Data-centre staff need a tool-less 2U sliding rail kit: a left and a right rail that carry a server in a 19-inch four-post rack. One person fits the rails. The server is drawn right out for service and lifted off. It must stay out until released by hand, and must not come off its rails by accident.

The server is 423.5 mm wide and 660 mm deep behind its ears, with its centre of mass 330 mm behind them. Each side has four headed studs, 41, 242, 390.5 and 571.5 mm behind the ears (shoulder 1 mm high, neck 4 × 1.5, head 8 × 1.2). Each ear has an M5 shipping screw and a latch, which need a thread and a catch. A cable arm hangs behind either rail and loads it with up to 100 N.

We make rack and cabinet hardware, with presses, welding, machining, roll forming, moulding and assembly. Regular suppliers cover castings, extrusions, heat treatment, finishes, springs, fasteners and bearings.

| Target | Value |
|---|---|
| Volume | 100,000 kits a year |
| Server mass, fully out | 40 kg, no permanent set |
| Travel | at least 640 mm |
| Post spacing, outer faces | any from 640 to 880 mm |
| Post holes (EIA-310) | 9.5 square and 7.1 round, flange up to 3.2 mm |
| Height | within 2U, 88.9 mm |
| Rack opening | 450 mm |
| Reach behind front post, shallowest rack | at most 800 mm |
| Drawn out against the stop | 0.25 m/s, no damage |
| Push on one locked rail | 200 N |
| Force at each release | at most 25 N |
| Mass of the pair | at most 4.2 kg |
| Life, indoors | 300 full strokes |
| Works cost | at most €18 a kit |

---

### What the server does to one rail

Each rail carries half the server, 200 N. Drawn out 720 mm, the centre of mass hangs 720 − 330 = 390 mm in front of the rack. That cantilever sizes the members.

Stopping is the second case. 20 kg a rail at 0.25 m/s is 0.63 J, which a rigid stop would turn into a hammer blow. The third case is a 200 N push against the locks.

Width is tight. Between the 450 mm opening and the 423.5 mm server there are 13.2 mm a side for everything.

### Getting 640 mm of travel out of 800 mm

| Choice | Taken | Alternative | Why it loses |
|---|---|---|---|
| Sections | three, 633 to 652 mm long | two | 640 travel + about 250 overlap = 890 mm, over the 800 limit |
| Middle flange | folded double, ball rows side by side | single wall, rows one above the other | a ball diameter thicker: 11.7 + 2.5 = 14.2 mm, over 13.2 |
| Ball cages | one moulded strip a row | one steel cage across both rows | it would lie where the locks work |
| Depth setting | rear bracket that slides on the rail | slotted bracket and screws | needs a tool |
| Round and square holes | one stepped pin | exchangeable pins | loose parts, and a tool |

The middle member runs out 328 mm and the inner one 392 mm. The slide is 10.2 mm thick. With the 1.5 mm bracket plate it fills 11.7 mm, which leaves 0.45 mm to the opening's edge and room for the studs' shoulders.

### Members and balls

All three members are 1.2 mm S355 strip. 1.5 mm strip would add about 0.5 kg and use up the mass limit. The largest moment in the middle member is 200 N × 463 mm = 93 N·m. On a section modulus of about 930 mm³ that is 100 MPa.

The outer rows have their 2.5 mm balls in two clusters of 16, with centres 204 mm apart. The front lower cluster carries 200 × 667/204 = 650 N, about 41 N a ball on average. The inner rows are unbroken, because the inner member's rear end moves along them and any ball there may become the last one loaded. The upper inner row is shorter (33 balls against 50), so that it stays clear of a notch in the middle member that lets the last stud down.

Hardened raceways would suit a drawer opened daily. For 300 strokes and €18 they stay as rolled, and greased, provided the buyer allows the track that the end balls press into them.

### Coming out, staying out, going home

A lug on the inner member sits in the fork of a sprung pawl, so the middle member comes out first. Its stop post meets a polyurethane buffer, 12 × 1.5 × 40 mm. At an estimated 50 N/mm it gives 5 mm and holds the force to 250 N. The pawl's finger then drops in front of a welded tooth. The inner member runs on until a lever drops its notch over a pin.

Lifting a blue pad frees the lever. The pad stands 42 mm ahead of the middle member's mouth, which leaves room to let go before it runs in past the shear edge. The returning lug frees the pawl.

The studs drop into four J-slots and move 4.5 mm along them. A sprung catch closes in front of the second stud's head. It stays open when pushed up, so both hands are free to lift the server.

### Holding on to two kinds of post

Each bracket has two pins, 44.45 mm apart. The 9.2 mm shoulder fills a square hole. In a round hole the 6.8 mm nose enters and a cone seats, so the bracket stands 7.3 mm off the post.

Between the pins a sprung latch passes two hooks through the holes. Each has one barb for either position. They engage 1.15 mm in square holes and about 1 mm in round ones. Pulling a blue tab frees them.

Behind a 3.2 mm flange the barbs have 0.7 mm to spare in square holes and 0.78 mm in round ones. I allow 0.1 mm for the bracket's sheet, 0.2 for the cover's bends, 0.1 for the hook's blank and 0.1 for play at the pivot: 0.5 mm. A round hole adds 0.13 for its own diameter and the cone's, and 0.1 for the length of the pin's shoulder: 0.73 mm. But a barb rises on an arc, and as it starts up it has only 0.64 mm to spare in square holes and 0.66 mm in round ones. In a round hole, with every error at its worst, a hook is thus 0.07 mm short of catching, so every latch is tried in a gauge plate. With only 0.1 mm to spare a hook could fail to catch, and a rail that leaves its post drops the server. The price is play on thin flanges: on a 2 mm one, 1.9 mm in square holes and 2 mm in round ones.

The rear bracket is a 513 mm sleeve round the outer member. It travels 275 mm and still overlaps by 344 mm at its longest. A wave washer keeps it where it is set.

### Pieces at 100,000 kits a year

| Pieces | Material | Process and what it asks |
|---|---|---|
| Three members | S355, 1.2 | roll formed: one section all along, round bends; zinc plated |
| Brackets, end covers | DC01, 1.5 and 1.0 | progressive dies; soft sheet for tight bends |
| Hooks, stud catch, arm bracket | S355, 1.2 and 1.5 | progressive dies |
| Stop plate | S355, 1.5 | blanked, welded in before plating |
| Pawl, lock lever, arm socket | C45 | cut soft, hardened, plated, baked |
| Rivets, posts, rack pins | C10C | cold headed, tails set at assembly |
| Pivot pins | 23MnB4 | the same, in stronger wire |
| Cages, guides, tabs, pads | acetal | moulded; pockets must spring off their cores |
| Buffer | polyurethane | moulded |
| Springs | stainless 301 wire | bent or coiled |
| Labels | PET film | die cut |

The pawl is hardened because the lug rubs on its ramp at every stroke. A 200 N push on its finger acts 2.75 mm from its mid-plane and bends its 8.8 × 1.2 mm stem at about 260 MPa, and more beside the rivet holes.

Balls (294 a kit), M5 clinch standoffs and DIN 137 washers are bought.

### Order of assembly

1. Build latch, spring and pivot into each end cover. Clinch the M5 standoff into each front bracket, then rivet the covers to the brackets with the rack pins.
2. Weld the arm bracket to the inner member and plate them. Rivet on lever, catch, springs and lug.
3. Snap the balls into the cages. Rivet the posts and lock pin to the middle member, lay in the inner cages and feed in the inner member. Draw it forward, rivet on the pawl, and snap in the rear corner guides.
4. Weld the stop plate into the outer member and plate them. Add buffer, posts and front bracket, then the outer cages and the middle member. Draw that out 20 mm, so that the front guides' prongs can bend, and snap them in. Draw the slide right out and rivet on the arm socket.
5. With the slide still out, so that a tool reaches the outer member's floor, slide on the rear bracket and rivet its stop pin over the washer. Then cycle every lock, the rack latches in a 3.2 mm gauge plate with round holes of the smallest size, and reject a rail whose hooks don't catch there.

### Check against the brief

| Target | Verdict |
|---|---|
| 40 kg without set | not met while the raceways are soft, as the end balls press a track into them. The members are to be tested: 100 MPa in plain bending, but an estimated 320 MPa in the flange beside the end ball |
| Travel 640 mm | met, 720 |
| Posts 640 to 880 mm | met, 630 to 890 in both kinds of hole |
| Holes and flange | met in square holes: barbs catch behind a 3.2 mm flange with 0.64 mm to spare, of which tolerances can use up 0.5 mm. In round ones they have 0.66 mm, 0.07 mm less than the worst tolerances, so every latch is tried in a gauge plate; thin flanges get more play |
| 2U height | met, 87.5 mm over the brackets' bottom lips |
| 450 mm opening | met at nominal sizes only: 0.45 mm clear at the post, 0.14 mm at a stud's shoulder. The tolerances of rack, server and slide must still be added up |
| Reach 800 mm | met, 709 |
| 0.25 m/s stop | to be tested: 250 N a rail, 185 MPa in the hooks in round holes |
| 200 N push | to be tested, once the pawl's stress beside its rivet holes is worked out |
| Release 25 N | to be tested: estimates are 3 to 12 N |
| Mass 4.2 kg | met, about 3.65 kg |
| 300 strokes | to be tested |
| Volume 100,000 | the processes suit it |
| €18 | not costed, which must be done before release; served by unhardened raceways, one strip thickness for the three members, and the same latch at all four corners |
| Cable arm, 100 N | not shown: its seats, and the members with this load added, must be calculated |
| Server's ears | M5 standoff for the screw, a window in each front bracket for the latch, whose fit must be tried on the server |

These weak spots stay open, and the buyer's answers aren't in yet:

- The server's front sags by an estimated 9 mm when fully out. The buyer must say whether it may.
- A side push of 250 N may leave a slight set, and a rail not tied to its partner by the server yields at about 45 N sideways. Which side loads they have to bear is a question to the buyer.
- The end balls bed a track into the soft raceways. These must be hardened, unless the buyer allows such a track.
- At 0.5 m/s the stop force doubles to about 500 N and the buffer is pressed beyond its planned 6 mm.
- The hooks in round holes are the weakest link in that path, and bend open at an estimated 800 N, 1.6 times that force. At 500 N their edges see 185 × 500/250 = 370 MPa, just over the 355 MPa at which S355 yields, so they may take a slight set. If the buyer wants that speed without one, they need thicker sheet. The whole path must be tested at 0.5 m/s before release, on thin flanges too, where the hooks' play adds a knock.
- Nothing holds an empty rail's middle member closed, so it can run out on the person who fits it. A detent must be added.

design.py (build123d, millimetres) builds the pieces and their assembly, and ends with product, the parts list, where each made piece names the folder of its shop programs. Its other words: bodies: what moves as one, the first standing still; show: about six seconds of the product at work; stands: false if it is held, hung or bolted down; part_of: the larger machine; yearly: how many are made in a year; spec: the ratings, loads, sizes and flows of such a product; tools: tool points with their payload. Part 1 of 2:

FILE: design.py
"""Pieces are drawn for the right rail: x from the slide's centre line toward its top edge, y from the
front face to the rear, z from the back of the outer member toward the server. side = -1 mirrors them."""
from math import cos, degrees, radians, sin, tan

from build123d import *


RAIL_X, RAIL_Z = 40, 15.2
MIDDLE_STROKE, INNER_STROKE, DEPTH_STROKE = 328, 392, 275
POST_SPACING, RATED_KG = 630, 40  # rack depth at the shortest setting, and the server's weight
DOWN = (0, 180, 0)

# Section; the raceways stay as rolled, not hardened
OUTER_T, MIDDLE_T, INNER_T, BEND_R, INNER_R = 1.2, 1.2, 1.2, 1.0, 1.2
BALL_D, RACE_R, BALL_Z, INNER_BALL_X = 2.5, 1.27, 5.75, 19.4  # the balls are greased; the open channels spring to their fit
RACE_ANGLE, LIP_ANGLE, LAND = 30, 45, 0.2  # how far a raceway wraps the ball; flat between bends
SIN, COS = sin(radians(RACE_ANGLE)), cos(radians(RACE_ANGLE))
MIDDLE_Z, CROWN_Z, CROWN_ANGLE, SIDE_FLAT = 1.6, 3, 45, 4.4  # the middle web's crown clears the stops beneath it
MIDDLE_TOP, CROWN_TOP = MIDDLE_Z + MIDDLE_T, CROWN_Z + MIDDLE_T
FOLD_X = INNER_BALL_X + (RACE_R + MIDDLE_T + BEND_R) * COS - LAND * SIN
OUTER_BALL_X = 2 * FOLD_X - INNER_BALL_X
INNER_Z = BALL_Z + (RACE_R + INNER_T + INNER_R) * SIN + LAND * COS + INNER_R
INNER_TOP = INNER_Z + INNER_T
FRONT, INNER_FRONT, OUTER_REAR, MIDDLE_REAR, INNER_REAR = 27, 23.5, 676, 660, 675

# Inner member; the server's studs are the maker's own, shoulder 1 high, neck 4 x 1.5, head 8 x 1.2
J_SLOTS, J_WIDTH, J_LEG, STUD_HEAD_D = (35.5, 236.5, 385, 566), 4.4, 4.5, 8
ENTRY_X, ENTRY_LENGTH = 16, 11
NOTCH_Y = J_SLOTS[-1] - INNER_STROKE  # where the last stud crosses the middle member
PLAIN_HOLES = ((0, 88.5, 4), (-1, 345, 4), (-10.5, 233, 2))
SIGHT_Y, SIGHT_W, SIGHT_L, SIGHT_HOLE = 26.5, 15, 5, (43, 6)  # and the hole behind it, in the middle web
SLIT_AT, SLIT_SIZE, SLANT_AT, SLANT_SIZE, SLANT_ANGLE, DIE_R = (3.5, 597), (10, 2), (-3, 632), (19, 1.3), 17, 0.6

# Pins and rivets
RIVET_D, SHOULDER_D, HEAD_D, HEAD_H, RIVET_TAIL, SINK_DEPTH, FIT, PLAY = 4, 5.5, 8.5, 0.8, (5.6, 0.5), 0.6, 0.1, 0.2
FRONT_RIVETS = [(x, y) for x in (-8, 8) for y in (35, 47)]
SOCKET_RIVETS = [(-15, 668), (15, 668)]

# Pawl that draws the middle member out and then locks it
PAWL_T, PAWL_SWING, PAWL_OVER, PAWL_X, PAWL_Y, FINGER_R, LUG_Y = 1.2, 9, 2, -7.5, 602, 25, 652
PAWL_Z, FINGER_D, FINGER_TAIL, FINGER_HOLE_D = CROWN_TOP + 0.05, 5, (5.2, 1.3), 9.8
PAWL_STEM = ((-4, 27), (-4.5, -3), (-2.5, -10), (2.5, -10), (4.5, -3), (4.5, 28))
PAWL_FORK = ((-1.5, -2.4), (-3.9, 0), (-3.9, SHOULDER_D / 2), (3, SHOULDER_D / 2), (3, 6.5), (-10, 6.5))  # from the lug
PAWL_WIRE, KNEE_R = 1.2, 1.8
PAWL_SPRING = {"eye": (173, 3.4), "neck": (-80, 2.4), "heading": 90, "legs": (40, 22)}
PAWL_WIRE_Z = PAWL_Z + PAWL_T + PAWL_WIRE / 2 + 0.02

# Out-stop: a post under the middle member meets a buffer, which cushions both stages
STOP_T, STOP_X, STOP_W, STOP_Y, STOP_ENDS = 1.5, 5, 12, PAWL_Y + FINGER_R - MIDDLE_STROKE, (-43, -19)
STOP_TOOTH = ((-4.5, 16), (-8.5, 9), (-8.5, 3), (-4.5, 3))  # the pawl's finger drops in front of it
STOP_POST_D, STOP_SHANK_D, BUFFER_L, BUFFER_SEAT, KNOB_D, KNOB_Y, KNOB_NECK = 10, 5, 40, 3, 4, -3, 2.5
BUFFER_STROKE, BUFFER_GAP = 6, 0.5  # how far it gives, and its room to swell beside the tooth's arm
STOP_POST = (STOP_X, STOP_Y + STOP_ENDS[1] + BUFFER_L + STOP_POST_D / 2 + MIDDLE_STROKE)

# Extension lock
LEVER_T, LEVER_R, LEVER_SWING, LEVER_Y, KEEPER_Y, LEVER_NOSE, LEVER_STOP_X = 1.5, 2.25, 5, 476, 467, -64, 16.65
LEVER_Z = INNER_Z - 0.05 - LEVER_T
LOCK_PIN, LOCK_D, LOCK_FLANGE = (-8, 37), 5, (8, 1)
LEVER_JAW = ((2, 24), (-6, 10), (-6, 2), (-1.5, 0), (-1.5, -5.2), (3, -15))  # from the lock pin
TAIL_X, TAIL_KNEE, TAIL_L, SPRING_POST = 11.6, 34, 81, (3, 517)
LEVER_WIRE, LEVER_SPRING = 1.6, {"eye": (258, 3.8), "neck": (-50, 3.2), "heading": 282, "legs": (82.5, 32.4)}
LEVER_WIRE_Z = INNER_Z - 0.05 - LEVER_WIRE / 2
TONGUE_W, TONGUE_DROP, TONGUE_ANGLE, TONGUE_L, KEY_D = 6.5, 1.7, 30, 45, 2.5  # it passes under the third stud's head
PAD_X, PAD_Y, PAD_SIZE, PAD_Z = 1.5, 368, (9, 18, 3.5), LEVER_Z - TONGUE_DROP + LEVER_T / 2  # 42 ahead of the middle member when locked

# Stud catch
CATCH_T, CATCH_R, CATCH_Y, CATCH_SWING, CATCH_HUB, CATCH_POCKET, CATCH_HORN_X = LEVER_T, 1.2, 216.5, 27, 4.8, 16, 15.5
CATCH_CAM, CATCH_GRIP, CATCH_POST = (7, -16), (-3.2, -7, 1.6), (5, 152)
CATCH_SPRING = {"eye": (240, 3.8), "neck": (-38, 3.2), "heading": 264, "legs": (48.3, 20.6)}
CATCH_WINDOW, TAB_WINDOW = ((1, 226.5), (8.5, 7)), ((4, 206.5), (6.5, 6))
CATCH_PEG_D, CATCH_PEG_H = 3.6, 0.9
CATCH_PEG = (CATCH_WINDOW[0][0] + (CATCH_WINDOW[1][0] - CATCH_PEG_D) / 2, CATCH_WINDOW[0][1] - CATCH_Y)

# Cages, one strip a row, placed for the closed slide
CAGE_T, CAGE_TOP, CAGE_FOOT, CAGE_KNEE, POCKET_D = 1.1, 2.15, (4.5, 0.8), 0.75, 2.6
OUTER_CAGE_L, UPPER_CAGE_L, LOWER_CAGE_L, OUTER_CAGE_REAR, INNER_CAGE_REAR = 272, 264, 400, 475, 642
INNER_PITCH, OUTER_PITCH, OUTER_CLUSTER, BALL_END = 8, 4, 16, 4  # unbroken inner rows; the outer in two clusters, where the load is
OUTER_POCKETS = [end * (BALL_END - OUTER_CAGE_L / 2 + k * OUTER_PITCH) for end in (1, -1) for k in range(OUTER_CLUSTER)]
UPPER_POCKETS, LOWER_POCKETS = ([y - length / 2 for y in range(BALL_END, length, INNER_PITCH)] for length in (UPPER_CAGE_L, LOWER_CAGE_L))
POST_D, POST_H, POST_SHANK_D, POST_INSET, CAGE_PLAY = 4, 1, 2.5, 2.8, 2.5  # a cage has this end play at both its posts, also with the buffer pressed
GUIDE_W, GUIDE_H, PRONG_D, PRONG_L, BARB_Y, BARB_L, BARB_H = 5.9, 5.5, 2.3, 13, 8, 3, 0.6

# Depth stop; its wave washer keeps the rear bracket where it is set
DEPTH_STOP, DEPTH_SHANK_D, WASHER_BORE, WASHER_D, WASHER_T, WASHER_GAP = (9, 458), 3, 4.3, 9, 0.5, 0.7

# Brackets. EIA-310 post: holes 9.5 square or 7.1 round, 44.45 a unit, their axis 7.55 from the opening
BRACKET_T, BRACKET_R, FACE_Y, FACE_LOW = 1.5, 0.8, 5.2, -RAIL_Z
FLANGE_Y = FACE_Y + BRACKET_T
REAR_FACE = POST_SPACING + 2 * FLANGE_Y
BOTTOM_X, TOP_X, LIP_H, CORNER_R = -29, 57, 5, 12
FRONT_PLATE, FRONT_TONGUE, FRONT_LIP, REAR_PLATE, REAR_LIP = 38, 55, (10, 42), 70, (30, 70)
SLEEVE_Y, SLEEVE_GAP, SLEEVE_ANGLE = (57, 570), 0.2, 35
CREASE_AT, CREASE_SIZE = (42, 611), (22, 1.5, 0.5)
RACK_PINS, RACK_PIN_Z = (6.9, 6.9 + 44.45), -9.5
INSERT_AT, INSERT_D, INSERT_L, INSERT_PRESS, INSERT_CLEAR = (-20.5, -8.3), 7.1, 6, 0.08, 8.6
COVER_T, COVER_R, COVER_TOP, COVER_NOTCH = 1, 0.5, -1.2, (14.7, 5, 5.2)
SPACER_D, TAIL_D, TAIL_HEAD, PIN_SHOULDER, PIN_NOSE, PIN_CONE = 5, 3.5, (5.2, 1.2), (9.2, 5.5), (6.8, 11), 30
STRIKE_W, STRIKE_H, STRIKE_END = 6.4, 4.5, (14, 13, 10)  # where the server's own latch catches
STRIKE_WINDOW = ((0.3, 0), (0.3, -4.7), (-3, -4.7), (-4, -6.5), (-2.5, -9), (2.5, -10), (4.3, -7), (4.3, -4.7), (2.7, -4.7), (2.7, 0))

# Rack latch, drawn about its pivot
LATCH_X, PIVOT_Y, PIVOT_Z, PIVOT_D, LATCH_W, LATCH_PLAY, LATCH_SWING = 27.5, 3.6, -3.8, 2, 17, 0.3, 15
PIVOT_GRIP = LATCH_W + 2 * (LATCH_PLAY + COVER_T)
HOOK_T, HOOK_R, HOOK_FRONT, HOOK_TOP, HOOK_LOW, HOOK_EYE_R, HOOK_BELLY, HOOK_NECK = 1.2, 1.0, -1.9, -3.8, -9.2, 2.4, -6.5, -1.2
# Two barbs a leg, for EIA-310's square and round holes in flanges up to 3.2 thick, with 0.64 to spare for tolerances as they catch
SQUARE_BARB = ((10.3, -2.45), (8.8, -0.95), (7.4, 0.2), (7, 0.2), (7, HOOK_NECK))
ROUND_BARB = ((10.6, HOOK_BELLY), (18.6, -4.5), (18.6, -3.3), (14.8, -1.15), (14.4, -1.15), (14.4, -2.45))
TAB_FRONT, TAB_LIP, PEGS, PEG_Z, PEG_D = -4.8, 1.5, (-3, 3), -6.5, 2
LATCH_WIRE, LATCH_COIL_R, LATCH_COILS, LATCH_PITCH = 0.8, 1.6, 5, 0.85
LOOP_X, LOOP_R, LOOP_L, LOOP_ANGLE, LATCH_LEG = 2.4, 1.2, 3.6, 30, 4

# Cable arm seats
ARM_T, ARM_R, ARM_TOP, ARM_X, ARM_FOOT, ARM_REAR = 1.2, 1.0, 14.5, (-11, 27), (15.2, 646), 700
ARM_TONGUE_X, ARM_NOTCH, ARM_TONGUE, ARM_HOLE = 3, (12, 15), (7.5, 9), ((15.5, 689), (3.5, 12))
RIB_X, RIB_Y, RIB_SIZE, EMBOSS_R = 10.2, 663, (1.6, 12, 1.6), 0.5
SOCKET_X, SOCKET_W, SOCKET_R, SOCKET_FLOOR, SOCKET_TOP, SOCKET_WALLS, SOCKET_REAR = -22, 1.6, 2.3, 11.5, 16.5, (684, 690), 716
SOCKET_FOOT_W, SOCKET_NECK, SOCKET_LIP = 42, (8, 688), (704, 6, 1.6)

# Labels
LABEL_T, WARNING_AT, WARNING_SIZE, ARROW_Y = 0.1, (-0.4, 132), (31.8, 50), 44
ARROW = ((2, 0), (8, 9), (8, 30), (-4, 30), (-8, 28), (-8, 9), (-4, 9))


def polar(length, angle):
    return Vector(length, 0).rotate(Axis.Z, angle)


def strip(start, heading, t, steps):
    """Section of bent sheet along its middle: a number is a flat, (angle, inside radius) a bend to the left."""
    with BuildSketch() as section:
        with BuildLine():
            ends = []
            for hand in (1, -1):
                at, way = Vector(start) + polar(hand * t / 2, heading + 90), polar(1, heading)
                ends.append(at)
                for step in steps:
                    if isinstance(step, tuple):
                        angle, radius = step
                        edge = JernArc(at, way, radius + (t if angle * hand < 0 else 0), angle)
                    else:
                        edge = Line(at, at + way * step)
                    at, way = edge @ 1, edge % 1
                ends.append(at)
            Line(ends[0], ends[2])
            Line(ends[1], ends[3])
        make_face()
    return section.sketch


def across(y):
    """Sketch plane for a section at y; a negative extrude runs to the rear."""
    return Plane.XZ.offset(-y)


def channel(ball_x, lip_angle, t, bends, front, rear):
    """Rolled member: its section runs from the lip of a raceway through the bends to the centre line."""
    lip = Vector(ball_x, BALL_Z) + polar(RACE_R + t / 2, lip_angle)
    with BuildPart() as member:
        with BuildSketch(across(front)):
            add(strip(lip, lip_angle - 90, t, [*bends, ball_x + t]))
            split(bisect_by=Plane.YZ)
            mirror(about=Plane.YZ)
        extrude(amount=front - rear)
    return member.part


def emboss(length, width, height):
    """Pressed rib: a flat top and walls at 45 degrees."""
    with BuildPart() as rib:
        with BuildSketch():
            RectangleRounded(length + 2 * height, width + 2 * height, EMBOSS_R + height)
        extrude(amount=height, taper=45)
    return rib.part


def joggle(rise, angle, t, radius):
    """Steps of a strip that set it over by rise; the first bend turns by angle."""
    turn = radians(abs(angle))
    return [(angle, radius), (rise - (2 * radius + t) * (1 - cos(turn))) / sin(turn), (-angle, radius)]


def eye_path(eye, neck, heading, legs):
    """Flat spring with an eye round the origin: leg, neck, eye, neck, leg. Bends are (angle to the left, radius)."""
    with BuildLine() as path:
        at, way = polar(neck[1], heading + 90) - polar(eye[1] + neck[1], heading + neck[0] + 90), polar(1, heading)
        edge = Line(at - way * legs[0], at)
        for angle, radius in (neck, eye, neck):
            edge = JernArc(edge @ 1, edge % 1, radius, angle)
        Line(edge @ 1, edge @ 1 + (edge % 1) * legs[1])
    return path.wire()


def handed(part, side):
    return part if side > 0 else part.mirror(Plane.YZ)


def countersink(d):
    return Solid.make_cone(d / 2 + SINK_DEPTH, d / 2, SINK_DEPTH)


def rivet_hole(d):
    """For a flush rivet; in the rolled members it is drilled, not coined."""
    return stack([(d + FIT, BRACKET_T)]) + countersink(d)


def cage_posts(row, ball_x, rear, length, stroke):
    x, gap = row * (ball_x - POST_INSET), CAGE_PLAY + POST_D / 2
    return [(x, rear - length - stroke / 2 - gap), (x, rear + gap)]


OUTER_POSTS = [at for row in (1, -1) for at in cage_posts(row, OUTER_BALL_X, OUTER_CAGE_REAR, OUTER_CAGE_L, MIDDLE_STROKE + BUFFER_STROKE)]
MIDDLE_POSTS = [at for row, length in ((1, UPPER_CAGE_L), (-1, LOWER_CAGE_L)) for at in cage_posts(row, INNER_BALL_X, INNER_CAGE_REAR, length, INNER_STROKE)]
FINGER_AT, FINGER_HOLE = (tuple(Vector(PAWL_X, PAWL_Y) + polar(FINGER_R, 90 + angle))[:2] for angle in (PAWL_SWING, (PAWL_SWING + PAWL_OVER) / 2))
LEVER_RIVETS = [(0, LEVER_Y), (0, KEEPER_Y), SPRING_POST, (0, CATCH_Y), CATCH_POST]


def make_outer_member(side):
    wall = BALL_Z - (RACE_R + OUTER_T + BEND_R) * SIN - LAND * COS - OUTER_T - BEND_R
    bends = [(-LIP_ANGLE - RACE_ANGLE, RACE_R), LAND, (RACE_ANGLE, BEND_R), wall, (-90, BEND_R)]
    with BuildPart() as member:
        add(channel(OUTER_BALL_X, LIP_ANGLE, OUTER_T, bends, FRONT, OUTER_REAR))
        with BuildSketch():
            with Locations(FRONT_RIVETS):
                Circle((RIVET_D + FIT) / 2)
        extrude(amount=OUTER_T, mode=Mode.SUBTRACT)
        for places, d in ((SOCKET_RIVETS, RIVET_D), (OUTER_POSTS, POST_SHANK_D)):
            with Locations(places):
                add(rivet_hole(d), mode=Mode.SUBTRACT)
        with Locations(Location((*DEPTH_STOP, OUTER_T), DOWN)):  # the stop post passes over this rivet
            add(rivet_hole(DEPTH_SHANK_D), mode=Mode.SUBTRACT)
    return handed(member.part, side)


def make_middle_member(side):
    wall = (BALL_Z - RACE_R * SIN - MIDDLE_TOP - BEND_R * (1 - SIN)) / COS
    bends = [(-LIP_ANGLE - RACE_ANGLE, RACE_R), LAND, (180 + 2 * RACE_ANGLE, BEND_R), LAND, (-2 * RACE_ANGLE, RACE_R), wall,
             (RACE_ANGLE - 90, BEND_R), SIDE_FLAT, *joggle(CROWN_Z - MIDDLE_Z, -CROWN_ANGLE, MIDDLE_T, BEND_R)]
    land = Vector(INNER_BALL_X, BALL_Z) + polar(LAND / 4, 90 + RACE_ANGLE)  # notches end square to the flat above a raceway
    waist = [(FOLD_X, land.Y + (FOLD_X - land.X) * SIN / COS), (FOLD_X, MIDDLE_TOP), (OUTER_BALL_X, MIDDLE_TOP)]
    barb = BARB_Y + BARB_L / 2 + FIT
    with BuildPart() as member:
        add(channel(OUTER_BALL_X, 180 + LIP_ANGLE, MIDDLE_T, bends, FRONT, MIDDLE_REAR))
        with BuildSketch(across(NOTCH_Y)):  # lets the last stud down into its slot
            Polygon(land, *waist, (OUTER_BALL_X, INNER_TOP), (land.X, INNER_TOP), align=None)
        extrude(amount=ENTRY_LENGTH / 2, both=True, mode=Mode.SUBTRACT)
        with BuildSketch(across(FRONT + barb), across(MIDDLE_REAR - barb)):  # catches for the corner guides
            Polygon((2 * FOLD_X - land.X, land.Y), *waist, align=None)
            mirror(about=Plane.YZ)
        extrude(amount=BARB_L / 2 + 2 * PLAY, both=True, mode=Mode.SUBTRACT)
        with BuildSketch():
            with Locations(FINGER_HOLE):  # limits the pawl's swing
                Circle(FINGER_HOLE_D / 2)
            with Locations((0, SIGHT_HOLE[0])):
                Circle(SIGHT_HOLE[1] / 2)
            with Locations(Vector(PAWL_X, PAWL_Y - KNEE_R) + eye_path(**PAWL_SPRING) @ 0):
                Circle((PAWL_WIRE + FIT) / 2)
        extrude(amount=CROWN_TOP, mode=Mode.SUBTRACT)
        for places, z, d in ((MIDDLE_POSTS, MIDDLE_Z, POST_SHANK_D), ([(PAWL_X, PAWL_Y)], CROWN_Z, RIVET_D), ([LOCK_PIN], CROWN_Z, LOCK_D)):
            with Locations([(x, y, z) for x, y in places]):
                add(rivet_hole(d), mode=Mode.SUBTRACT)
        with Locations(Location((*STOP_POST, CROWN_TOP), DOWN)):
            add(rivet_hole(STOP_SHANK_D), mode=Mode.SUBTRACT)
    return handed(member.part, side)

def make_inner_member(side):
    bends = [(-LIP_ANGLE - RACE_ANGLE, RACE_R), LAND, (90 + RACE_ANGLE, INNER_R)]
    lip = Vector(INNER_BALL_X, BALL_Z) + polar(LAND / 4, 90 - RACE_ANGLE)
    sill = lip + polar(RACE_R + INNER_T + PLAY, 180 - RACE_ANGLE)
    rib_w, rib_l, rib_h = RIB_SIZE
    with BuildPart() as member:
        add(channel(INNER_BALL_X, 180 + LIP_ANGLE, INNER_T, bends, INNER_FRONT, INNER_REAR))
        with BuildSketch(*[across(y) for y in J_SLOTS]):  # stud heads pass 0.4 over the raceway, whose sloped edge leads them in
            Polygon(lip, (lip.X, INNER_TOP + 1), (ENTRY_X, INNER_TOP + 1), (ENTRY_X, sill.Y), sill, align=None)
        extrude(amount=ENTRY_LENGTH / 2, both=True, mode=Mode.SUBTRACT)
        with BuildSketch(Plane.XY.offset(INNER_Z)):
            for y in J_SLOTS:
                with Locations((0, y)):  # a V leads the stud's neck in
                    Rectangle(ENTRY_X, J_WIDTH, align=(Align.MIN, Align.CENTER))
                    Polygon((ENTRY_X - ENTRY_LENGTH / 2, 0), (ENTRY_X, -ENTRY_LENGTH / 2), (ENTRY_X, ENTRY_LENGTH / 2), align=None)
                with Locations((0, y + J_LEG / 2)):
                    SlotCenterToCenter(J_LEG, J_WIDTH, rotation=90)
            for x, y, d in PLAIN_HOLES:
                with Locations((x, y)):
                    Circle(d / 2)
            for at, size in (CATCH_WINDOW, TAB_WINDOW, ((side * SLIT_AT[0], SLIT_AT[1]), SLIT_SIZE)):
                with Locations(at):
                    RectangleRounded(*size, DIE_R)
            with Locations((side * SLANT_AT[0], SLANT_AT[1])):  # slants the same way on both rails
                SlotOverall(*SLANT_SIZE, rotation=90 + side * SLANT_ANGLE)
            with Locations([(x, INNER_REAR) for x in (-RIB_X, RIB_X)]):  # take the cable arm bracket's ribs
                RectangleRounded(rib_w + 2 * rib_h + PLAY, 2 * (INNER_REAR - RIB_Y + rib_h + PLAY) + rib_l, DIE_R)
            with BuildLine():  # its flat side keeps a web from the end
                arch = ThreePointArc((-SIGHT_W / 2, SIGHT_Y), (0, SIGHT_Y + SIGHT_L), (SIGHT_W / 2, SIGHT_Y))
                Line(arch @ 0, arch @ 1)
            make_face()
        extrude(amount=INNER_T, mode=Mode.SUBTRACT)
        with Locations([Location((x, y, INNER_TOP), DOWN) for x, y in LEVER_RIVETS + [(0, LUG_Y)]]):
            add(rivet_hole(RIVET_D), mode=Mode.SUBTRACT)
    return handed(member.part, side)

def cage(length, floor, pockets):
    """L strip about its balls, which snap into cupped pockets; the foot runs over the floor and meets the cage posts."""
    (foot_w, foot_t), half = CAGE_FOOT, CAGE_T / 2
    low = floor + PLAY - BALL_Z
    step = low + foot_t
    with BuildPart() as part:
        with BuildSketch(Plane.XZ):
            Polygon((half, CAGE_TOP), (-half, CAGE_TOP), (-half, step + CAGE_KNEE), (-half - CAGE_KNEE, step), (-foot_w, step),
                    (-foot_w, low), (-half, low), (half, step + CAGE_KNEE), align=None)
        extrude(amount=length / 2, both=True)
        with Locations([(0, y) for y in pockets]):
            Sphere(POCKET_D / 2, rotation=(0, 90, 0), mode=Mode.SUBTRACT)
    return part.part


def make_outer_cage():
    return cage(OUTER_CAGE_L, OUTER_T, OUTER_POCKETS)


def make_inner_cage_upper():
    return cage(UPPER_CAGE_L, MIDDLE_TOP, UPPER_POCKETS)


def make_inner_cage_lower():
    return cage(LOWER_CAGE_L, MIDDLE_TOP, LOWER_POCKETS)


def make_ball():
    with BuildPart() as ball:
        Sphere(BALL_D / 2)
    return ball.part


def make_corner_guide():
    """Caps the middle member's fold; two prongs run in the raceways, and a barb snaps into the outer one."""
    prong_x, length = FOLD_X - INNER_BALL_X, FRONT - INNER_FRONT
    with BuildPart() as guide:
        Box(GUIDE_W, length, GUIDE_H, align=(Align.CENTER, Align.MAX, Align.CENTER))
        fillet(guide.edges().group_by(Axis.Y)[0] + guide.edges().filter_by(Axis.Y), 1)
        with BuildSketch(across(1 - length)):
            with Locations((-prong_x, 0), (prong_x, 0)):
                Circle(PRONG_D / 2)
        extrude(amount=1 - length - PRONG_L)
        chamfer(guide.edges().group_by(Axis.Y)[-1], 0.5)
        with BuildSketch():
            root = prong_x - PRONG_D / 2
            Polygon((root - BARB_H, BARB_Y), (prong_x, BARB_Y), (prong_x, BARB_Y + BARB_L), (root + PLAY, BARB_Y + BARB_L), align=None)
        extrude(amount=0.5, both=True)
    return guide.part


def bracket_end(depth, lip):
    """What both brackets share: side plate, bottom lip, and the face that lies on the post."""
    edge_x, bend = BOTTOM_X + BRACKET_R, BRACKET_R + BRACKET_T
    gap = PIVOT_GRIP + 2 * PLAY
    sill = PIVOT_Z + HOOK_BELLY / cos(radians(LATCH_SWING)) - (FLANGE_Y - PIVOT_Y) * tan(radians(LATCH_SWING))
    ledge = PIVOT_Z - LATCH_COIL_R - LATCH_WIRE / 2
    with BuildPart() as end:
        with BuildSketch(Plane.YZ.offset(edge_x)):
            add(strip((FACE_Y + BRACKET_T / 2, FACE_LOW), 90, BRACKET_T, [-FACE_LOW - bend, (-90, BRACKET_R), depth - FACE_Y - bend]))
        extrude(amount=TOP_X - edge_x)
        fillet(end.edges().filter_by(Axis.Z).group_by(Axis.Y)[-1].sort_by(Axis.X)[-1], CORNER_R)
        with BuildSketch(across(lip[0])):
            add(strip((edge_x, -BRACKET_T / 2), 180, BRACKET_T, [(-90, BRACKET_R), LIP_H - BRACKET_R]))
        extrude(amount=lip[0] - lip[1])
        fillet(end.edges().filter_by(Axis.X).group_by(Axis.Z)[-1], 2)
        with BuildSketch(Plane.XZ):
            with Locations((LATCH_X, 0)):  # latch window: its sill stops the hooks, its ledge carries the spring
                RectangleRounded(gap, -2 * sill, 0.8)
            with Locations((LATCH_X, sill)):
                Rectangle(LATCH_W - 2 * HOOK_T - 1, 2 * (ledge - sill), mode=Mode.SUBTRACT)
            Rectangle(STRIKE_W, 2 * STRIKE_H)
            with Locations([(x, RACK_PIN_Z) for x in RACK_PINS]):
                Circle((SPACER_D + FIT) / 2)
            with Locations(INSERT_AT):
                Circle((INSERT_D - INSERT_PRESS) / 2)
        extrude(amount=-FACE_Y - bend - PLAY, mode=Mode.SUBTRACT)
        with BuildSketch():
            Polygon((-STRIKE_W / 2, FACE_Y), (STRIKE_W / 2, FACE_Y), *zip((STRIKE_W / 2, 0, -STRIKE_W / 2), STRIKE_END), align=None)
        extrude(amount=-BRACKET_T, mode=Mode.SUBTRACT)
    return end.part


def make_front_bracket(side):
    with BuildPart() as bracket:
        add(bracket_end(FRONT_PLATE, FRONT_LIP))
        with BuildSketch():  # tongue under the outer member
            with Locations((0, (FRONT + FRONT_TONGUE) / 2)):
                RectangleRounded(-2 * (BOTTOM_X + BRACKET_R), FRONT_TONGUE - FRONT, 3)
        extrude(amount=-BRACKET_T)
        with Locations([(x, y, -BRACKET_T) for x, y in FRONT_RIVETS]):
            add(rivet_hole(RIVET_D), mode=Mode.SUBTRACT)
    return handed(bracket.part, side)


def make_rear_bracket(side):
    """A long sleeve round the outer member, with the front bracket's end turned to the rear."""
    lip_r = RACE_R + OUTER_T + SLEEVE_GAP
    web_x = OUTER_BALL_X + lip_r - BRACKET_R
    with BuildPart() as bracket:
        add(bracket_end(REAR_PLATE, REAR_LIP).mirror(across(REAR_FACE / 2)))
        with BuildSketch(across(SLEEVE_Y[0])):
            add(strip((0, -BRACKET_T / 2), 0, BRACKET_T, [web_x, (90, BRACKET_R), BALL_Z - BRACKET_R, (SLEEVE_ANGLE, lip_r), BRACKET_T + FIT]))
            mirror(about=Plane.YZ)
        extrude(amount=SLEEVE_Y[0] - SLEEVE_Y[1])
        with Locations((0, SLEEVE_Y[1], 0)):
            Box(2 * web_x, REAR_FACE - REAR_PLATE - SLEEVE_Y[1], BRACKET_T, align=(Align.CENTER, Align.MIN, Align.MAX))
        with BuildSketch():  # the depth stop runs here
            with Locations((DEPTH_STOP[0], DEPTH_STOP[1] - DEPTH_STROKE / 2)):
                SlotOverall(DEPTH_STROKE + RIVET_D, RIVET_D + 3 * PLAY, rotation=90)
        extrude(amount=-BRACKET_T, mode=Mode.SUBTRACT)
        with Locations(CREASE_AT):
            add(emboss(*CREASE_SIZE))
        with Locations((*CREASE_AT, -BRACKET_T)):
            add(emboss(*CREASE_SIZE), mode=Mode.SUBTRACT)
    return handed(bracket.part, side)


def make_end_cover(side):
    """Shallow box over a bracket's face; two ears carry the latch."""
    bend, ear_x = COVER_R + COVER_T, LATCH_W / 2 + LATCH_PLAY
    wall, low, high = FACE_Y - bend, FACE_LOW + bend, COVER_TOP - bend
    notch_x, notch_w, notch_h = COVER_NOTCH
    with BuildPart() as cover:
        with BuildSketch(Plane.YZ.offset(BOTTOM_X + bend)):
            add(strip((FACE_Y, FACE_LOW + COVER_T / 2), 180, COVER_T, [wall, (-90, COVER_R), high - low, (-90, COVER_R), wall]))
        extrude(amount=TOP_X - BOTTOM_X - 2 * bend)
        with Locations((LATCH_X, 0, high)):  # no top flange beside the latch; the face runs up instead
            Box(2 * notch_x, 2 * FACE_Y, 2 * bend, align=(Align.CENTER, Align.CENTER, Align.MIN), mode=Mode.SUBTRACT)
            Box(2 * notch_x, COVER_T, bend, align=(Align.CENTER, Align.MIN, Align.MIN))
        with Locations((LATCH_X, 0, 0)):
            Box(2 * (ear_x + bend), 2 * (PIVOT_Y + HOOK_FRONT + 3 * PLAY), 40, mode=Mode.SUBTRACT)
        with BuildSketch(Plane.XY.offset(low + 1)):  # end flanges
            add(strip((BOTTOM_X + bend, COVER_T / 2), 180, COVER_T, [(-90, COVER_R), wall]))
            add(strip((TOP_X - bend, COVER_T / 2), 0, COVER_T, [(90, COVER_R), wall]))
        extrude(amount=high - low - 2)
        for hand in (1, -1):  # ears: they reach into the bracket's window round the pivot
            with BuildSketch(Plane.XY.offset(low + 1)):
                add(strip((LATCH_X - hand * (ear_x + bend), COVER_T / 2), 90 - 90 * hand, COVER_T, [(90 * hand, COVER_R), wall]))
            extrude(amount=COVER_TOP - low - 1)
            with Locations((LATCH_X + hand * (ear_x + COVER_T / 2), FACE_Y, COVER_TOP)):
                Box(COVER_T, 1, 2 * (COVER_TOP - PIVOT_Z), align=(Align.CENTER, Align.MIN, Align.MAX))
        with Locations(Location((LATCH_X, PIVOT_Y, PIVOT_Z), (0, 90, 0))):
            Cylinder((PIVOT_D + FIT) / 2, 2 * (ear_x + bend), mode=Mode.SUBTRACT)
        with BuildSketch(Plane.XZ):  # notches through the bends
            with Locations([(LATCH_X + x, z) for x in (-notch_x, notch_x) for z in (COVER_TOP, FACE_LOW)]):
                RectangleRounded(notch_w, notch_h, 1)
        extrude(amount=-bend - 1, mode=Mode.SUBTRACT)
        with Locations([(LATCH_X + x, 0, COVER_TOP) for x in (-notch_x, notch_x)]):
            Box(notch_w, 3 * FACE_Y, 2 * bend, mode=Mode.SUBTRACT)
        with BuildSketch(Plane.XZ):
            with Locations([(x, RACK_PIN_Z) for x in RACK_PINS]):
                Circle((TAIL_D + FIT) / 2)
            with Locations(INSERT_AT):
                Circle(INSERT_CLEAR / 2)
            Polygon(*STRIKE_WINDOW, align=None)
        extrude(amount=-FACE_Y, mode=Mode.SUBTRACT)
    return handed(cover.part, side)


def make_latch_hook():
    """Two barbed legs pass through the post's holes between the pins."""
    bend, heel = HOOK_R + HOOK_T, FACE_Y - PIVOT_Y
    root, face = HOOK_FRONT + bend, FLANGE_Y - PIVOT_Y - LATCH_PLAY
    with BuildPart() as hook:
        with BuildSketch(Plane.XY.offset(HOOK_LOW)):
            add(strip(((HOOK_T - LATCH_W) / 2, root), -90, HOOK_T, [(90, HOOK_R), LATCH_W - 2 * bend, (90, HOOK_R)]))
        extrude(amount=HOOK_TOP - HOOK_LOW)
        with BuildSketch(Plane.YZ.offset(-LATCH_W / 2), Plane.YZ.offset(LATCH_W / 2 - HOOK_T)):
            Polygon((root, HOOK_LOW), (heel, HOOK_LOW), (heel, HOOK_BELLY), *ROUND_BARB, *SQUARE_BARB,
                    (face, HOOK_NECK), (face, 0), (root, 0), align=None)
            Circle(HOOK_EYE_R)
            Circle((PIVOT_D + FIT) / 2, mode=Mode.SUBTRACT)
        extrude(amount=HOOK_T)
        with Locations((0, HOOK_FRONT, HOOK_TOP)):  # the spring's loop bears on this tongue
            Box(2 * (LOOP_X - LOOP_R), HOOK_T, 1.5, align=(Align.CENTER, Align.MIN, Align.MIN))
        with Locations([Location((x, 0, PEG_Z), (90, 0, 0)) for x in PEGS]):
            Hole((PEG_D + FIT) / 2, 2 * HOOK_T)
    return hook.part


def make_latch_tab(staked=True):
    """Blue finger tab; its two pegs are staked behind the hook."""
    front, top, low, head_d, head_h = TAB_FRONT, -3.6, FACE_LOW + FIT - PIVOT_Z, 3, 0.8
    with BuildPart() as tab:
        with BuildSketch(across(front)) as face:
            with BuildLine():
                sides = Polyline((-LATCH_W / 2, low + 2.5), (-LATCH_W / 2, top), (LATCH_W / 2, top), (LATCH_W / 2, low + 2.5))
                ThreePointArc(sides @ 0, (0, low), sides @ 1)
            make_face()
            fillet(face.vertices().sort_by(Axis.Y)[:2], 3)
        extrude(amount=front - HOOK_FRONT)
        with BuildSketch(across(front)):  # cheeks in front of the hook's eyes
            with Locations([(x * (LATCH_W / 2 - 1.2), -1.5) for x in (-1, 1)]):
                RectangleRounded(2.4, 6.5, 1)
        extrude(amount=front + HOOK_EYE_R + FIT)
        chamfer(tab.faces().sort_by(Axis.Y)[0].edges(), 0.3)
        with Locations((0, front + TAB_LIP, HOOK_LOW)):  # room for a fingernail behind the lip
            Box(LATCH_W, FACE_Y, FACE_Y, align=(Align.CENTER, Align.MIN, Align.MAX), mode=Mode.SUBTRACT)
        with Locations([Location((x, HOOK_FRONT, PEG_Z), (-90, 0, 0)) for x in PEGS]):
            tail = [(head_d, head_h)] if staked else [(PEG_D, head_h * (head_d / PEG_D) ** 2)]
            add(stack([(PEG_D, HOOK_T), *tail]))
    return tab.part


def wire(path, d):
    with BuildPart() as part:
        with BuildSketch(Plane(path @ 0, z_dir=path % 0)):
            Circle(d / 2)
        sweep(path=path)
    return part.part


def make_latch_spring():
    """Double torsion spring: the loop presses the latch shut, the legs lie on the bracket's ledge."""
    turns = LATCH_COILS - LOOP_ANGLE / 360
    down = Vector(0, -1, 0).rotate(Axis.X, LOOP_ANGLE)
    start = Vector(LOOP_X, 0, -LATCH_COIL_R).rotate(Axis.X, LOOP_ANGLE)
    with BuildLine() as half:
        bar = Line(start + down * LOOP_L - Vector(LOOP_X, 0), start + down * LOOP_L - Vector(LOOP_R, 0))
        corner = TangentArc(bar @ 1, start + down * (LOOP_L - LOOP_R), tangent=bar % 1)
        Line(corner @ 1, start)
        coil = Plane((LOOP_X, 0, 0), x_dir=start - Vector(LOOP_X, 0), z_dir=(1, 0, 0)) * Edge.make_helix(LATCH_PITCH, turns * LATCH_PITCH, LATCH_COIL_R)
        add(coil)
        Line(coil @ 1, coil @ 1 + Vector(0, LATCH_LEG, 0))
        mirror(about=Plane.YZ)
    return wire(Wire(half.edges()), LATCH_WIRE)


def make_pawl():
    """Flat pawl, about its pivot, as locked. The inner member's lug unlocks it by a 25 degree ramp, and clicks into its fork."""
    lug = Vector(-PAWL_X, LUG_Y - PAWL_Y)
    with BuildPart() as pawl:
        with BuildSketch() as outline:
            Polygon(*PAWL_STEM, *[(lug + corner).rotate(Axis.Z, -PAWL_SWING) for corner in PAWL_FORK], align=None)
            fillet(outline.vertices(), 1)
            Circle((SHOULDER_D + FIT) / 2, mode=Mode.SUBTRACT)
            with Locations((0, FINGER_R)):
                Circle((RIVET_D + FIT) / 2, mode=Mode.SUBTRACT)
        extrude(amount=PAWL_T)
    return pawl.part


def make_pawl_spring(side):
    """Wire round the pawl's rivet: one end hooks in the middle member, the other presses on the finger."""
    with BuildLine() as path:
        flat = eye_path(**PAWL_SPRING)
        add(flat)
        knee = TangentArc(flat @ 0, flat @ 0 - Vector(0, KNEE_R, KNEE_R), tangent=-(flat % 0))
        Line(knee @ 1, flat @ 0 - Vector(0, KNEE_R, PAWL_WIRE_Z - CROWN_Z))
    return handed(wire(Wire(path.edges()), PAWL_WIRE), side)


def knob(grow=0):
    """Keys the buffer into the stop plate."""
    with BuildSketch() as key:
        Rectangle(KNOB_NECK, -KNOB_Y, align=(Align.CENTER, Align.MAX))
        with Locations((0, KNOB_Y)):
            Circle((KNOB_D + grow) / 2)
    return key.sketch


def make_stop_plate():
    """Projection welded in the outer member, at its head and its tooth: it backs and guides the buffer, and holds the middle member out."""
    (low, end), arm, high, (front, rear) = STOP_TOOTH[0], STOP_X - STOP_W / 2 - BUFFER_GAP, STOP_X + STOP_W / 2, STOP_ENDS
    with BuildPart() as plate:
        with BuildSketch() as outline:  # without the two projections, which the welds flatten
            Polygon((low, front), (high, front), (high, rear), (arm, rear), (arm, end), *STOP_TOOTH, align=None)
            fillet(outline.vertices(), DIE_R)
            with Locations((STOP_X, rear)):
                add(knob(), mode=Mode.SUBTRACT)
        extrude(amount=STOP_T)
    return plate.part


def make_buffer():
    """Hard polyurethane, 55 Shore D, about 50 N/mm, shut in between the webs: it stops a server drawn out at 0.3 m/s with 300 N a rail."""
    with BuildPart() as buffer:
        with BuildSketch() as outline:
            Rectangle(STOP_W, BUFFER_L + BUFFER_SEAT, align=(Align.CENTER, Align.MIN))
            with Locations((0, BUFFER_L + STOP_POST_D / 2)):
                Circle(STOP_POST_D / 2, mode=Mode.SUBTRACT)
            fillet(outline.vertices(), 0.5)
            add(knob(0.08))
        extrude(amount=STOP_T)
    return buffer.part

def make_lock_lever(side):
    """Hardened lever, about its pivot: tongue, ramp, notch and stop jaw in front, the spring's tail behind."""
    pin = Vector(LOCK_PIN[0], LOCK_PIN[1] + INNER_STROKE - LEVER_Y)
    keeper, swing = KEEPER_Y - LEVER_Y, radians(LEVER_SWING)
    throw, ear_x = 2 * PLAY - keeper * sin(swing), (LEVER_STOP_X + (LEVER_NOSE + DIE_R) * sin(swing)) / cos(swing)
    with BuildPart() as lever:
        with BuildSketch() as outline:  # the ear and the tail stop on the inner member's flange
            ear = (ear_x, LEVER_NOSE), (ear_x, LEVER_NOSE + 5), (6.5, pin.Y), (6.5, 0)
            tail = (LEVER_STOP_X - 0.5, TAIL_KNEE - 4), (LEVER_STOP_X, TAIL_L), (TAIL_X, TAIL_L), (TAIL_X, TAIL_KNEE), (-5.5, 3)
            Polygon(*ear, *tail, *[pin + corner for corner in LEVER_JAW], (PAD_X - TONGUE_W / 2, LEVER_NOSE), align=None)
            with BuildLine(mode=Mode.PRIVATE) as track:  # an arc about the pivot, so that a push can't lift the lever
                CenterArc((0, 0), pin.length + FIT, -90 + pin.get_signed_angle(Vector(0, -1)) + 0.2, -12)
            fillet(outline.vertices().filter_by(lambda v: Vector(v) != Vector(PAD_X - TONGUE_W / 2, LEVER_NOSE)), DIE_R)
            SlotArc(track.wire(), LOCK_D + PLAY, mode=Mode.SUBTRACT)
            Circle((SHOULDER_D + FIT) / 2, mode=Mode.SUBTRACT)
            with Locations((FIT - throw / 2, keeper)):  # the keeper rivet holds the lever flat, and backs up both stops
                RectangleRounded(SHOULDER_D + throw, SHOULDER_D + PLAY, 2, mode=Mode.SUBTRACT)
        extrude(amount=LEVER_T)
        with BuildSketch(Plane.YZ.offset(PAD_X)):
            add(strip((LEVER_NOSE, LEVER_T / 2), 180, LEVER_T, [2, *joggle(TONGUE_DROP, TONGUE_ANGLE, LEVER_T, LEVER_R), TONGUE_L]))
        extrude(amount=TONGUE_W / 2, both=True)
        with Locations((PAD_X, PAD_Y - LEVER_Y)):
            Hole(KEY_D / 2)
    return handed(lever.part, side)


def make_lever_spring():
    """Hairpin, its eye round a rivet: one leg presses on the inner member's flange, the other on the lever's tail."""
    return wire(eye_path(**LEVER_SPRING), LEVER_WIRE)


def make_release_pad():
    """Blue pad, moulded all round the lever's tongue and keyed through it; z = 0 is the tongue's middle."""
    with BuildPart() as pad:
        with BuildSketch():
            RectangleRounded(*PAD_SIZE[:2], 2)
        extrude(amount=PAD_SIZE[2] / 2, both=True, taper=2)
        fillet(pad.edges().group_by(Axis.Z)[0], 0.5)
        with Locations((-PAD_X, LEVER_Y - PAD_Y, LEVER_Z - PAD_Z)):
            add(make_lock_lever(1), mode=Mode.SUBTRACT)
    return pad.part

def make_stud_catch(side):
    """Lever behind the inner web, about its rivet. A stud turns it aside, and its tooth springs back in front of the head.

    Pushed up by its grip it stays open, the spring's tip behind its cam, until the lifted stud strikes the horn.
    """
    entry, (cam_x, cam_y), (grip_x, grip_y, grip_h) = J_SLOTS[1] - CATCH_Y, CATCH_CAM, CATCH_GRIP
    tooth_y, horn_y, root = entry + J_LEG - STUD_HEAD_D / 2 - 0.3, entry - STUD_HEAD_D / 2 - 2 * PLAY, grip_x + CATCH_T + CATCH_R
    with BuildPart() as catch:
        with BuildSketch() as outline:
            Polygon((root, cam_y), (cam_x, cam_y), (cam_x, -2), (CATCH_HORN_X, horn_y - 6), (CATCH_HORN_X, horn_y), (cam_x, horn_y),
                    (cam_x, tooth_y), (grip_x, tooth_y), (-CATCH_HUB, horn_y), (-CATCH_HUB, -CATCH_HUB), (root, -CATCH_HUB), align=None)
            fillet(outline.vertices().filter_by(lambda v: v.X != root), DIE_R)
            with BuildLine(mode=Mode.PRIVATE) as track:
                CenterArc((0, 0), entry, 90 - CATCH_POCKET, CATCH_POCKET - CATCH_SWING)
            SlotArc(track.wire(), 2 * (entry - horn_y), mode=Mode.SUBTRACT)
            Circle((SHOULDER_D + FIT) / 2, mode=Mode.SUBTRACT)
        extrude(amount=CATCH_T)
        with BuildSketch(across(cam_y)):
            add(strip((root, CATCH_T / 2), 180, CATCH_T, [(90, CATCH_R), grip_h]))
        extrude(amount=cam_y - grip_y)
        with Locations(CATCH_PEG):  # half-sheared peg: the web's window stops it both ways
            add(stack([(CATCH_PEG_D, CATCH_PEG_H)], CATCH_T))
            add(stack([(CATCH_PEG_D, CATCH_PEG_H)]), mode=Mode.SUBTRACT)
    return handed(catch.part, side)


def make_catch_spring():
    """Hairpin, its eye round a rivet: one leg presses on the catch's cam, the other on the inner member's flange."""
    return wire(eye_path(**CATCH_SPRING), LEVER_WIRE)


def make_arm_bracket(side):
    """Seat for the cable arm's moving end: its foot lies under the inner web, its ribs in the web's slots."""
    bend, (foot_x, foot_y) = ARM_R + ARM_T, ARM_FOOT
    riser, knee_y = ARM_TOP - INNER_Z + ARM_T - 2 * bend, INNER_REAR + PLAY - ARM_R
    with BuildPart() as bracket:
        with BuildSketch(Plane.YZ.offset(ARM_X[0])):
            add(strip((knee_y, INNER_Z - ARM_T / 2), 0, ARM_T, [(90, ARM_R), riser, (-90, ARM_R), ARM_REAR - knee_y - bend - ARM_R]))
        extrude(amount=ARM_X[1] - ARM_X[0])
        with Locations((foot_x, INNER_REAR, INNER_TOP + 3 * PLAY)):
            Box(20, 10, 10, align=(Align.MIN, Align.CENTER, Align.MAX), mode=Mode.SUBTRACT)
        with BuildSketch(Plane.XY.offset(INNER_Z)):
            with Locations((0, foot_y)):
                Rectangle(2 * foot_x, knee_y - foot_y, align=(Align.CENTER, Align.MIN))
            with Locations((0, LUG_Y)):
                Circle((RIVET_D + FIT) / 2, mode=Mode.SUBTRACT)
        extrude(amount=-ARM_T)
        with Locations([(x, RIB_Y, INNER_Z) for x in (-RIB_X, RIB_X)]):
            add(emboss(*RIB_SIZE))
        with Locations([(x, RIB_Y, INNER_Z - ARM_T) for x in (-RIB_X, RIB_X)]):
            add(emboss(*RIB_SIZE), mode=Mode.SUBTRACT)
        with BuildSketch(Plane.XY.offset(ARM_TOP)):  # notches beside the tongue, and the arm's catch hole
            with Locations((ARM_TONGUE_X, ARM_REAR)):
                RectangleRounded(ARM_NOTCH[0], 2 * ARM_NOTCH[1], 1)
            with Locations(ARM_HOLE[0]):
                RectangleRounded(*ARM_HOLE[1], DIE_R)
        extrude(amount=-ARM_T, mode=Mode.SUBTRACT)
        with BuildSketch(Plane.XY.offset(ARM_TOP)):
            with Locations((ARM_TONGUE_X, ARM_REAR + ARM_TONGUE[1])):
                RectangleRounded(ARM_TONGUE[0], ARM_TONGUE[1] + ARM_NOTCH[1] + bend, 1.5, align=(Align.CENTER, Align.MAX))
        extrude(amount=-ARM_T)
    return handed(bracket.part, side)


def make_arm_socket(side):
    """Hardened seat for the cable arm's fixed end; its foot is the middle member's rear stop."""
    bend, floor_z, edge_x = SOCKET_R + BRACKET_T, SOCKET_FLOOR - BRACKET_T / 2, SOCKET_X - SOCKET_W / 2
    (neck_w, neck_y), (lip_y, lip_l, lip_w) = SOCKET_NECK, SOCKET_LIP
    with BuildPart() as socket:
        with BuildSketch(Plane.YZ.offset(edge_x)):
            add(strip((OUTER_REAR, OUTER_T + BRACKET_T / 2), 0, BRACKET_T,
                      [(90, SOCKET_R), SOCKET_FLOOR - OUTER_T - 2 * bend, (-90, SOCKET_R), SOCKET_REAR - OUTER_REAR - bend - SOCKET_R]))
        extrude(amount=neck_w)
        with Locations((edge_x + SOCKET_W, neck_y, SOCKET_FLOOR)):  # the neck stays wide until the first wall has begun
            Box(neck_w, SOCKET_REAR - neck_y, BRACKET_T, align=(Align.MIN, Align.MIN, Align.MAX), mode=Mode.SUBTRACT)
        with BuildSketch(Plane.XY.offset(OUTER_T)):
            with Locations((edge_x, MIDDLE_REAR)):
                Rectangle(SOCKET_FOOT_W, OUTER_REAR - MIDDLE_REAR, align=Align.MIN)
            with Locations(SOCKET_RIVETS):
                Circle((RIVET_D + FIT) / 2, mode=Mode.SUBTRACT)
        extrude(amount=BRACKET_T)
        for hand, front in zip((-1, 1), SOCKET_WALLS):
            with BuildSketch(across(front)):
                add(strip((SOCKET_X + hand * SOCKET_W / 2, floor_z), 90 - 90 * hand, BRACKET_T,
                          [(90 * hand, SOCKET_R), SOCKET_TOP - SOCKET_FLOOR - SOCKET_R]))
            extrude(amount=front - SOCKET_REAR)
        with BuildSketch(across(lip_y)):  # lip that keeps the arm in
            add(strip((edge_x - bend + BRACKET_T / 2, SOCKET_TOP), 90, BRACKET_T, [(-90, SOCKET_R), lip_w]))
        extrude(amount=-lip_l)
    return handed(socket.part, side)


def make_warning_label():
    with BuildPart() as label:
        with BuildSketch() as outline:
            Rectangle(*WARNING_SIZE)
            chamfer(outline.vertices().group_by(Axis.Y)[-1].sort_by(Axis.X)[-1], 4)
            fillet(outline.vertices(), 1)
        extrude(amount=LABEL_T)
    return label.part


def make_front_label():
    with BuildPart() as label:
        with BuildSketch():
            Polygon(*ARROW, align=None)
        extrude(amount=LABEL_T)
    return label.part


def make_insert():
    """Clinch standoff M5 for the server's shipping screw."""
    with BuildPart() as insert:
        add(stack([(INSERT_D, INSERT_L)]))
        Hole(5 / 2)
    return insert.part


def stack(steps, z=0):
    """Round piece of (diameter, length) steps, from z upward."""
    with BuildPart() as part:
        for d, length in steps:
            with Locations((0, 0, z)):
                Cylinder(d / 2, length, align=(Align.CENTER, Align.CENTER, Align.MIN))
            z += length
    return part.part


def stud(body, grip, shank=RIVET_D, tail=None):
    """Headed piece as set: its body above z = 0, its shank through the sheet, its tail upset beneath or set flush."""
    with BuildPart() as part:
        add(stack([(shank, grip), *body], -grip))
        fillet(part.edges().group_by(Axis.Z)[-1], 0.2)
        with Locations((0, 0, -grip)):
            add(stack([tail], -tail[1]) if tail else countersink(shank))
        if tail:
            fillet(part.edges().group_by(Axis.Z)[0], 0.2)
    return part.part


def make_lock_pin():
    """Its flange spreads the blow of the server into the web."""
    return stud([LOCK_FLANGE, (LOCK_D, INNER_Z - CROWN_TOP - LOCK_FLANGE[1] - 0.3)], MIDDLE_T, LOCK_D)


def make_stop_post():
    return stud([(STOP_POST_D, STOP_T)], MIDDLE_T, STOP_SHANK_D)


def make_lug():
    return stud([(SHOULDER_D, INNER_Z - ARM_T - CROWN_TOP - 0.3)], INNER_T + ARM_T)


def make_finger():
    """It reaches through the middle web to the stop plate; the spring presses on its tall tail."""
    return stud([(FINGER_D, PAWL_Z - OUTER_T - 0.3)], PAWL_T, tail=FINGER_TAIL)


def make_stop_pin():
    return stud([(RIVET_D, BRACKET_T + WASHER_GAP), (HEAD_D, HEAD_H)], OUTER_T, DEPTH_SHANK_D)


def make_pawl_rivet():
    return stud([(SHOULDER_D, PAWL_T + PAWL_WIRE + 0.15), (HEAD_D, 0.5)], MIDDLE_T)


def make_lever_rivet():
    """One shoulder rivet for the lock lever, the stud catch and their springs."""
    return stud([(SHOULDER_D, LEVER_T + PLAY), (HEAD_D, HEAD_H)], INNER_T)


def make_wave_washer():
    """DIN 137 M4."""
    with BuildPart() as washer:
        add(stack([(WASHER_D, WASHER_T)]))
        Hole(WASHER_BORE / 2)
    return washer.part


def make_pivot_pin():
    return stud([(3, 0.8)], PIVOT_GRIP, PIVOT_D, (3, 0.8))


def make_cage_post():
    return stud([(POST_D, POST_H)], MIDDLE_T, POST_SHANK_D)


def make_flush_rivet():
    """Its countersunk head ends at z = 0."""
    return stud([], OUTER_T + BRACKET_T, tail=RIVET_TAIL) + Rot(*DOWN) * countersink(RIVET_D)


def make_rack_pin():
    """Its tail draws the cover onto the bracket. The cone leads the shoulder into a square hole, and seats in a round one."""
    front, (shoulder_d, shoulder_l) = -FLANGE_Y - TAIL_HEAD[1], PIN_SHOULDER
    with BuildPart() as pin:  # for EIA-310's 9.5 square and 7.1 round holes
        add(stack([TAIL_HEAD, (TAIL_D, COVER_T + PLAY), (SPACER_D, FLANGE_Y - COVER_T - PLAY), PIN_SHOULDER, PIN_NOSE], front))
        with Locations((0, 0, shoulder_l)):
            rise = (shoulder_d - PIN_NOSE[0]) / 2 / tan(radians(PIN_CONE))
            Cone(shoulder_d / 2, PIN_NOSE[0] / 2, rise, align=(Align.CENTER, Align.CENTER, Align.MIN))
        chamfer(pin.edges().group_by(Axis.Z)[-1], 1.2)
        fillet(pin.edges().group_by(Axis.Z)[0], 0.6)
        with Locations((0, 0, front)):  # dimple of the riveting tool
            Cone(1.3, 0.6, 0.6, align=(Align.CENTER, Align.CENTER, Align.MIN), mode=Mode.SUBTRACT)
    return pin.part


SIDES = {1: "right", -1: "left"}


def point(side, x=0, y=0, z=0):
    return [side * (RAIL_X + x), y, RAIL_Z + z]


def both(places, z=0, turn=(0, 0, 0)):
    """The same places on the right rail, then on the left."""
    return [Location(point(side, x, y, z), turn) for side in SIDES for x, y in places]


def flipped(x, y, z, t):
    """A flat piece, turned over for the left rail."""
    return [Location(point(1, x, y, z)), Location(point(-1, x, y, z + t), DOWN)]


def ends(xs, y, z):
    """Right front, right rear, left front, left rear."""
    return [Location(point(side, x, REAR_FACE - y if rear else y, z), (0, 0, 180 * rear))
            for side in SIDES for rear in (0, 1) for x in xs]


def cage_places(rows, ball_x, rear, length):
    """Row 1 runs along a rail's top edge, row -1 along its bottom edge."""
    return [Location(point(side, row * ball_x, rear - length / 2, BALL_Z), (0, 0, 90 - 90 * side * row)) for side in SIDES for row in rows]


OUTER_CAGES = cage_places((1, -1), OUTER_BALL_X, OUTER_CAGE_REAR, OUTER_CAGE_L)
UPPER_CAGES = cage_places((1,), INNER_BALL_X, INNER_CAGE_REAR, UPPER_CAGE_L)
LOWER_CAGES = cage_places((-1,), INNER_BALL_X, INNER_CAGE_REAR, LOWER_CAGE_L)
BALLS = [at * Pos(0, y) for cages, pockets in ((OUTER_CAGES, OUTER_POCKETS), (UPPER_CAGES, UPPER_POCKETS), (LOWER_CAGES, LOWER_POCKETS))
         for at in cages for y in pockets]

if __name__ == "__main__":
    right, left = both([(0, 0)])
    covers, latches = ends([0], 0, 0), ends([LATCH_X], PIVOT_Y, PIVOT_Z)
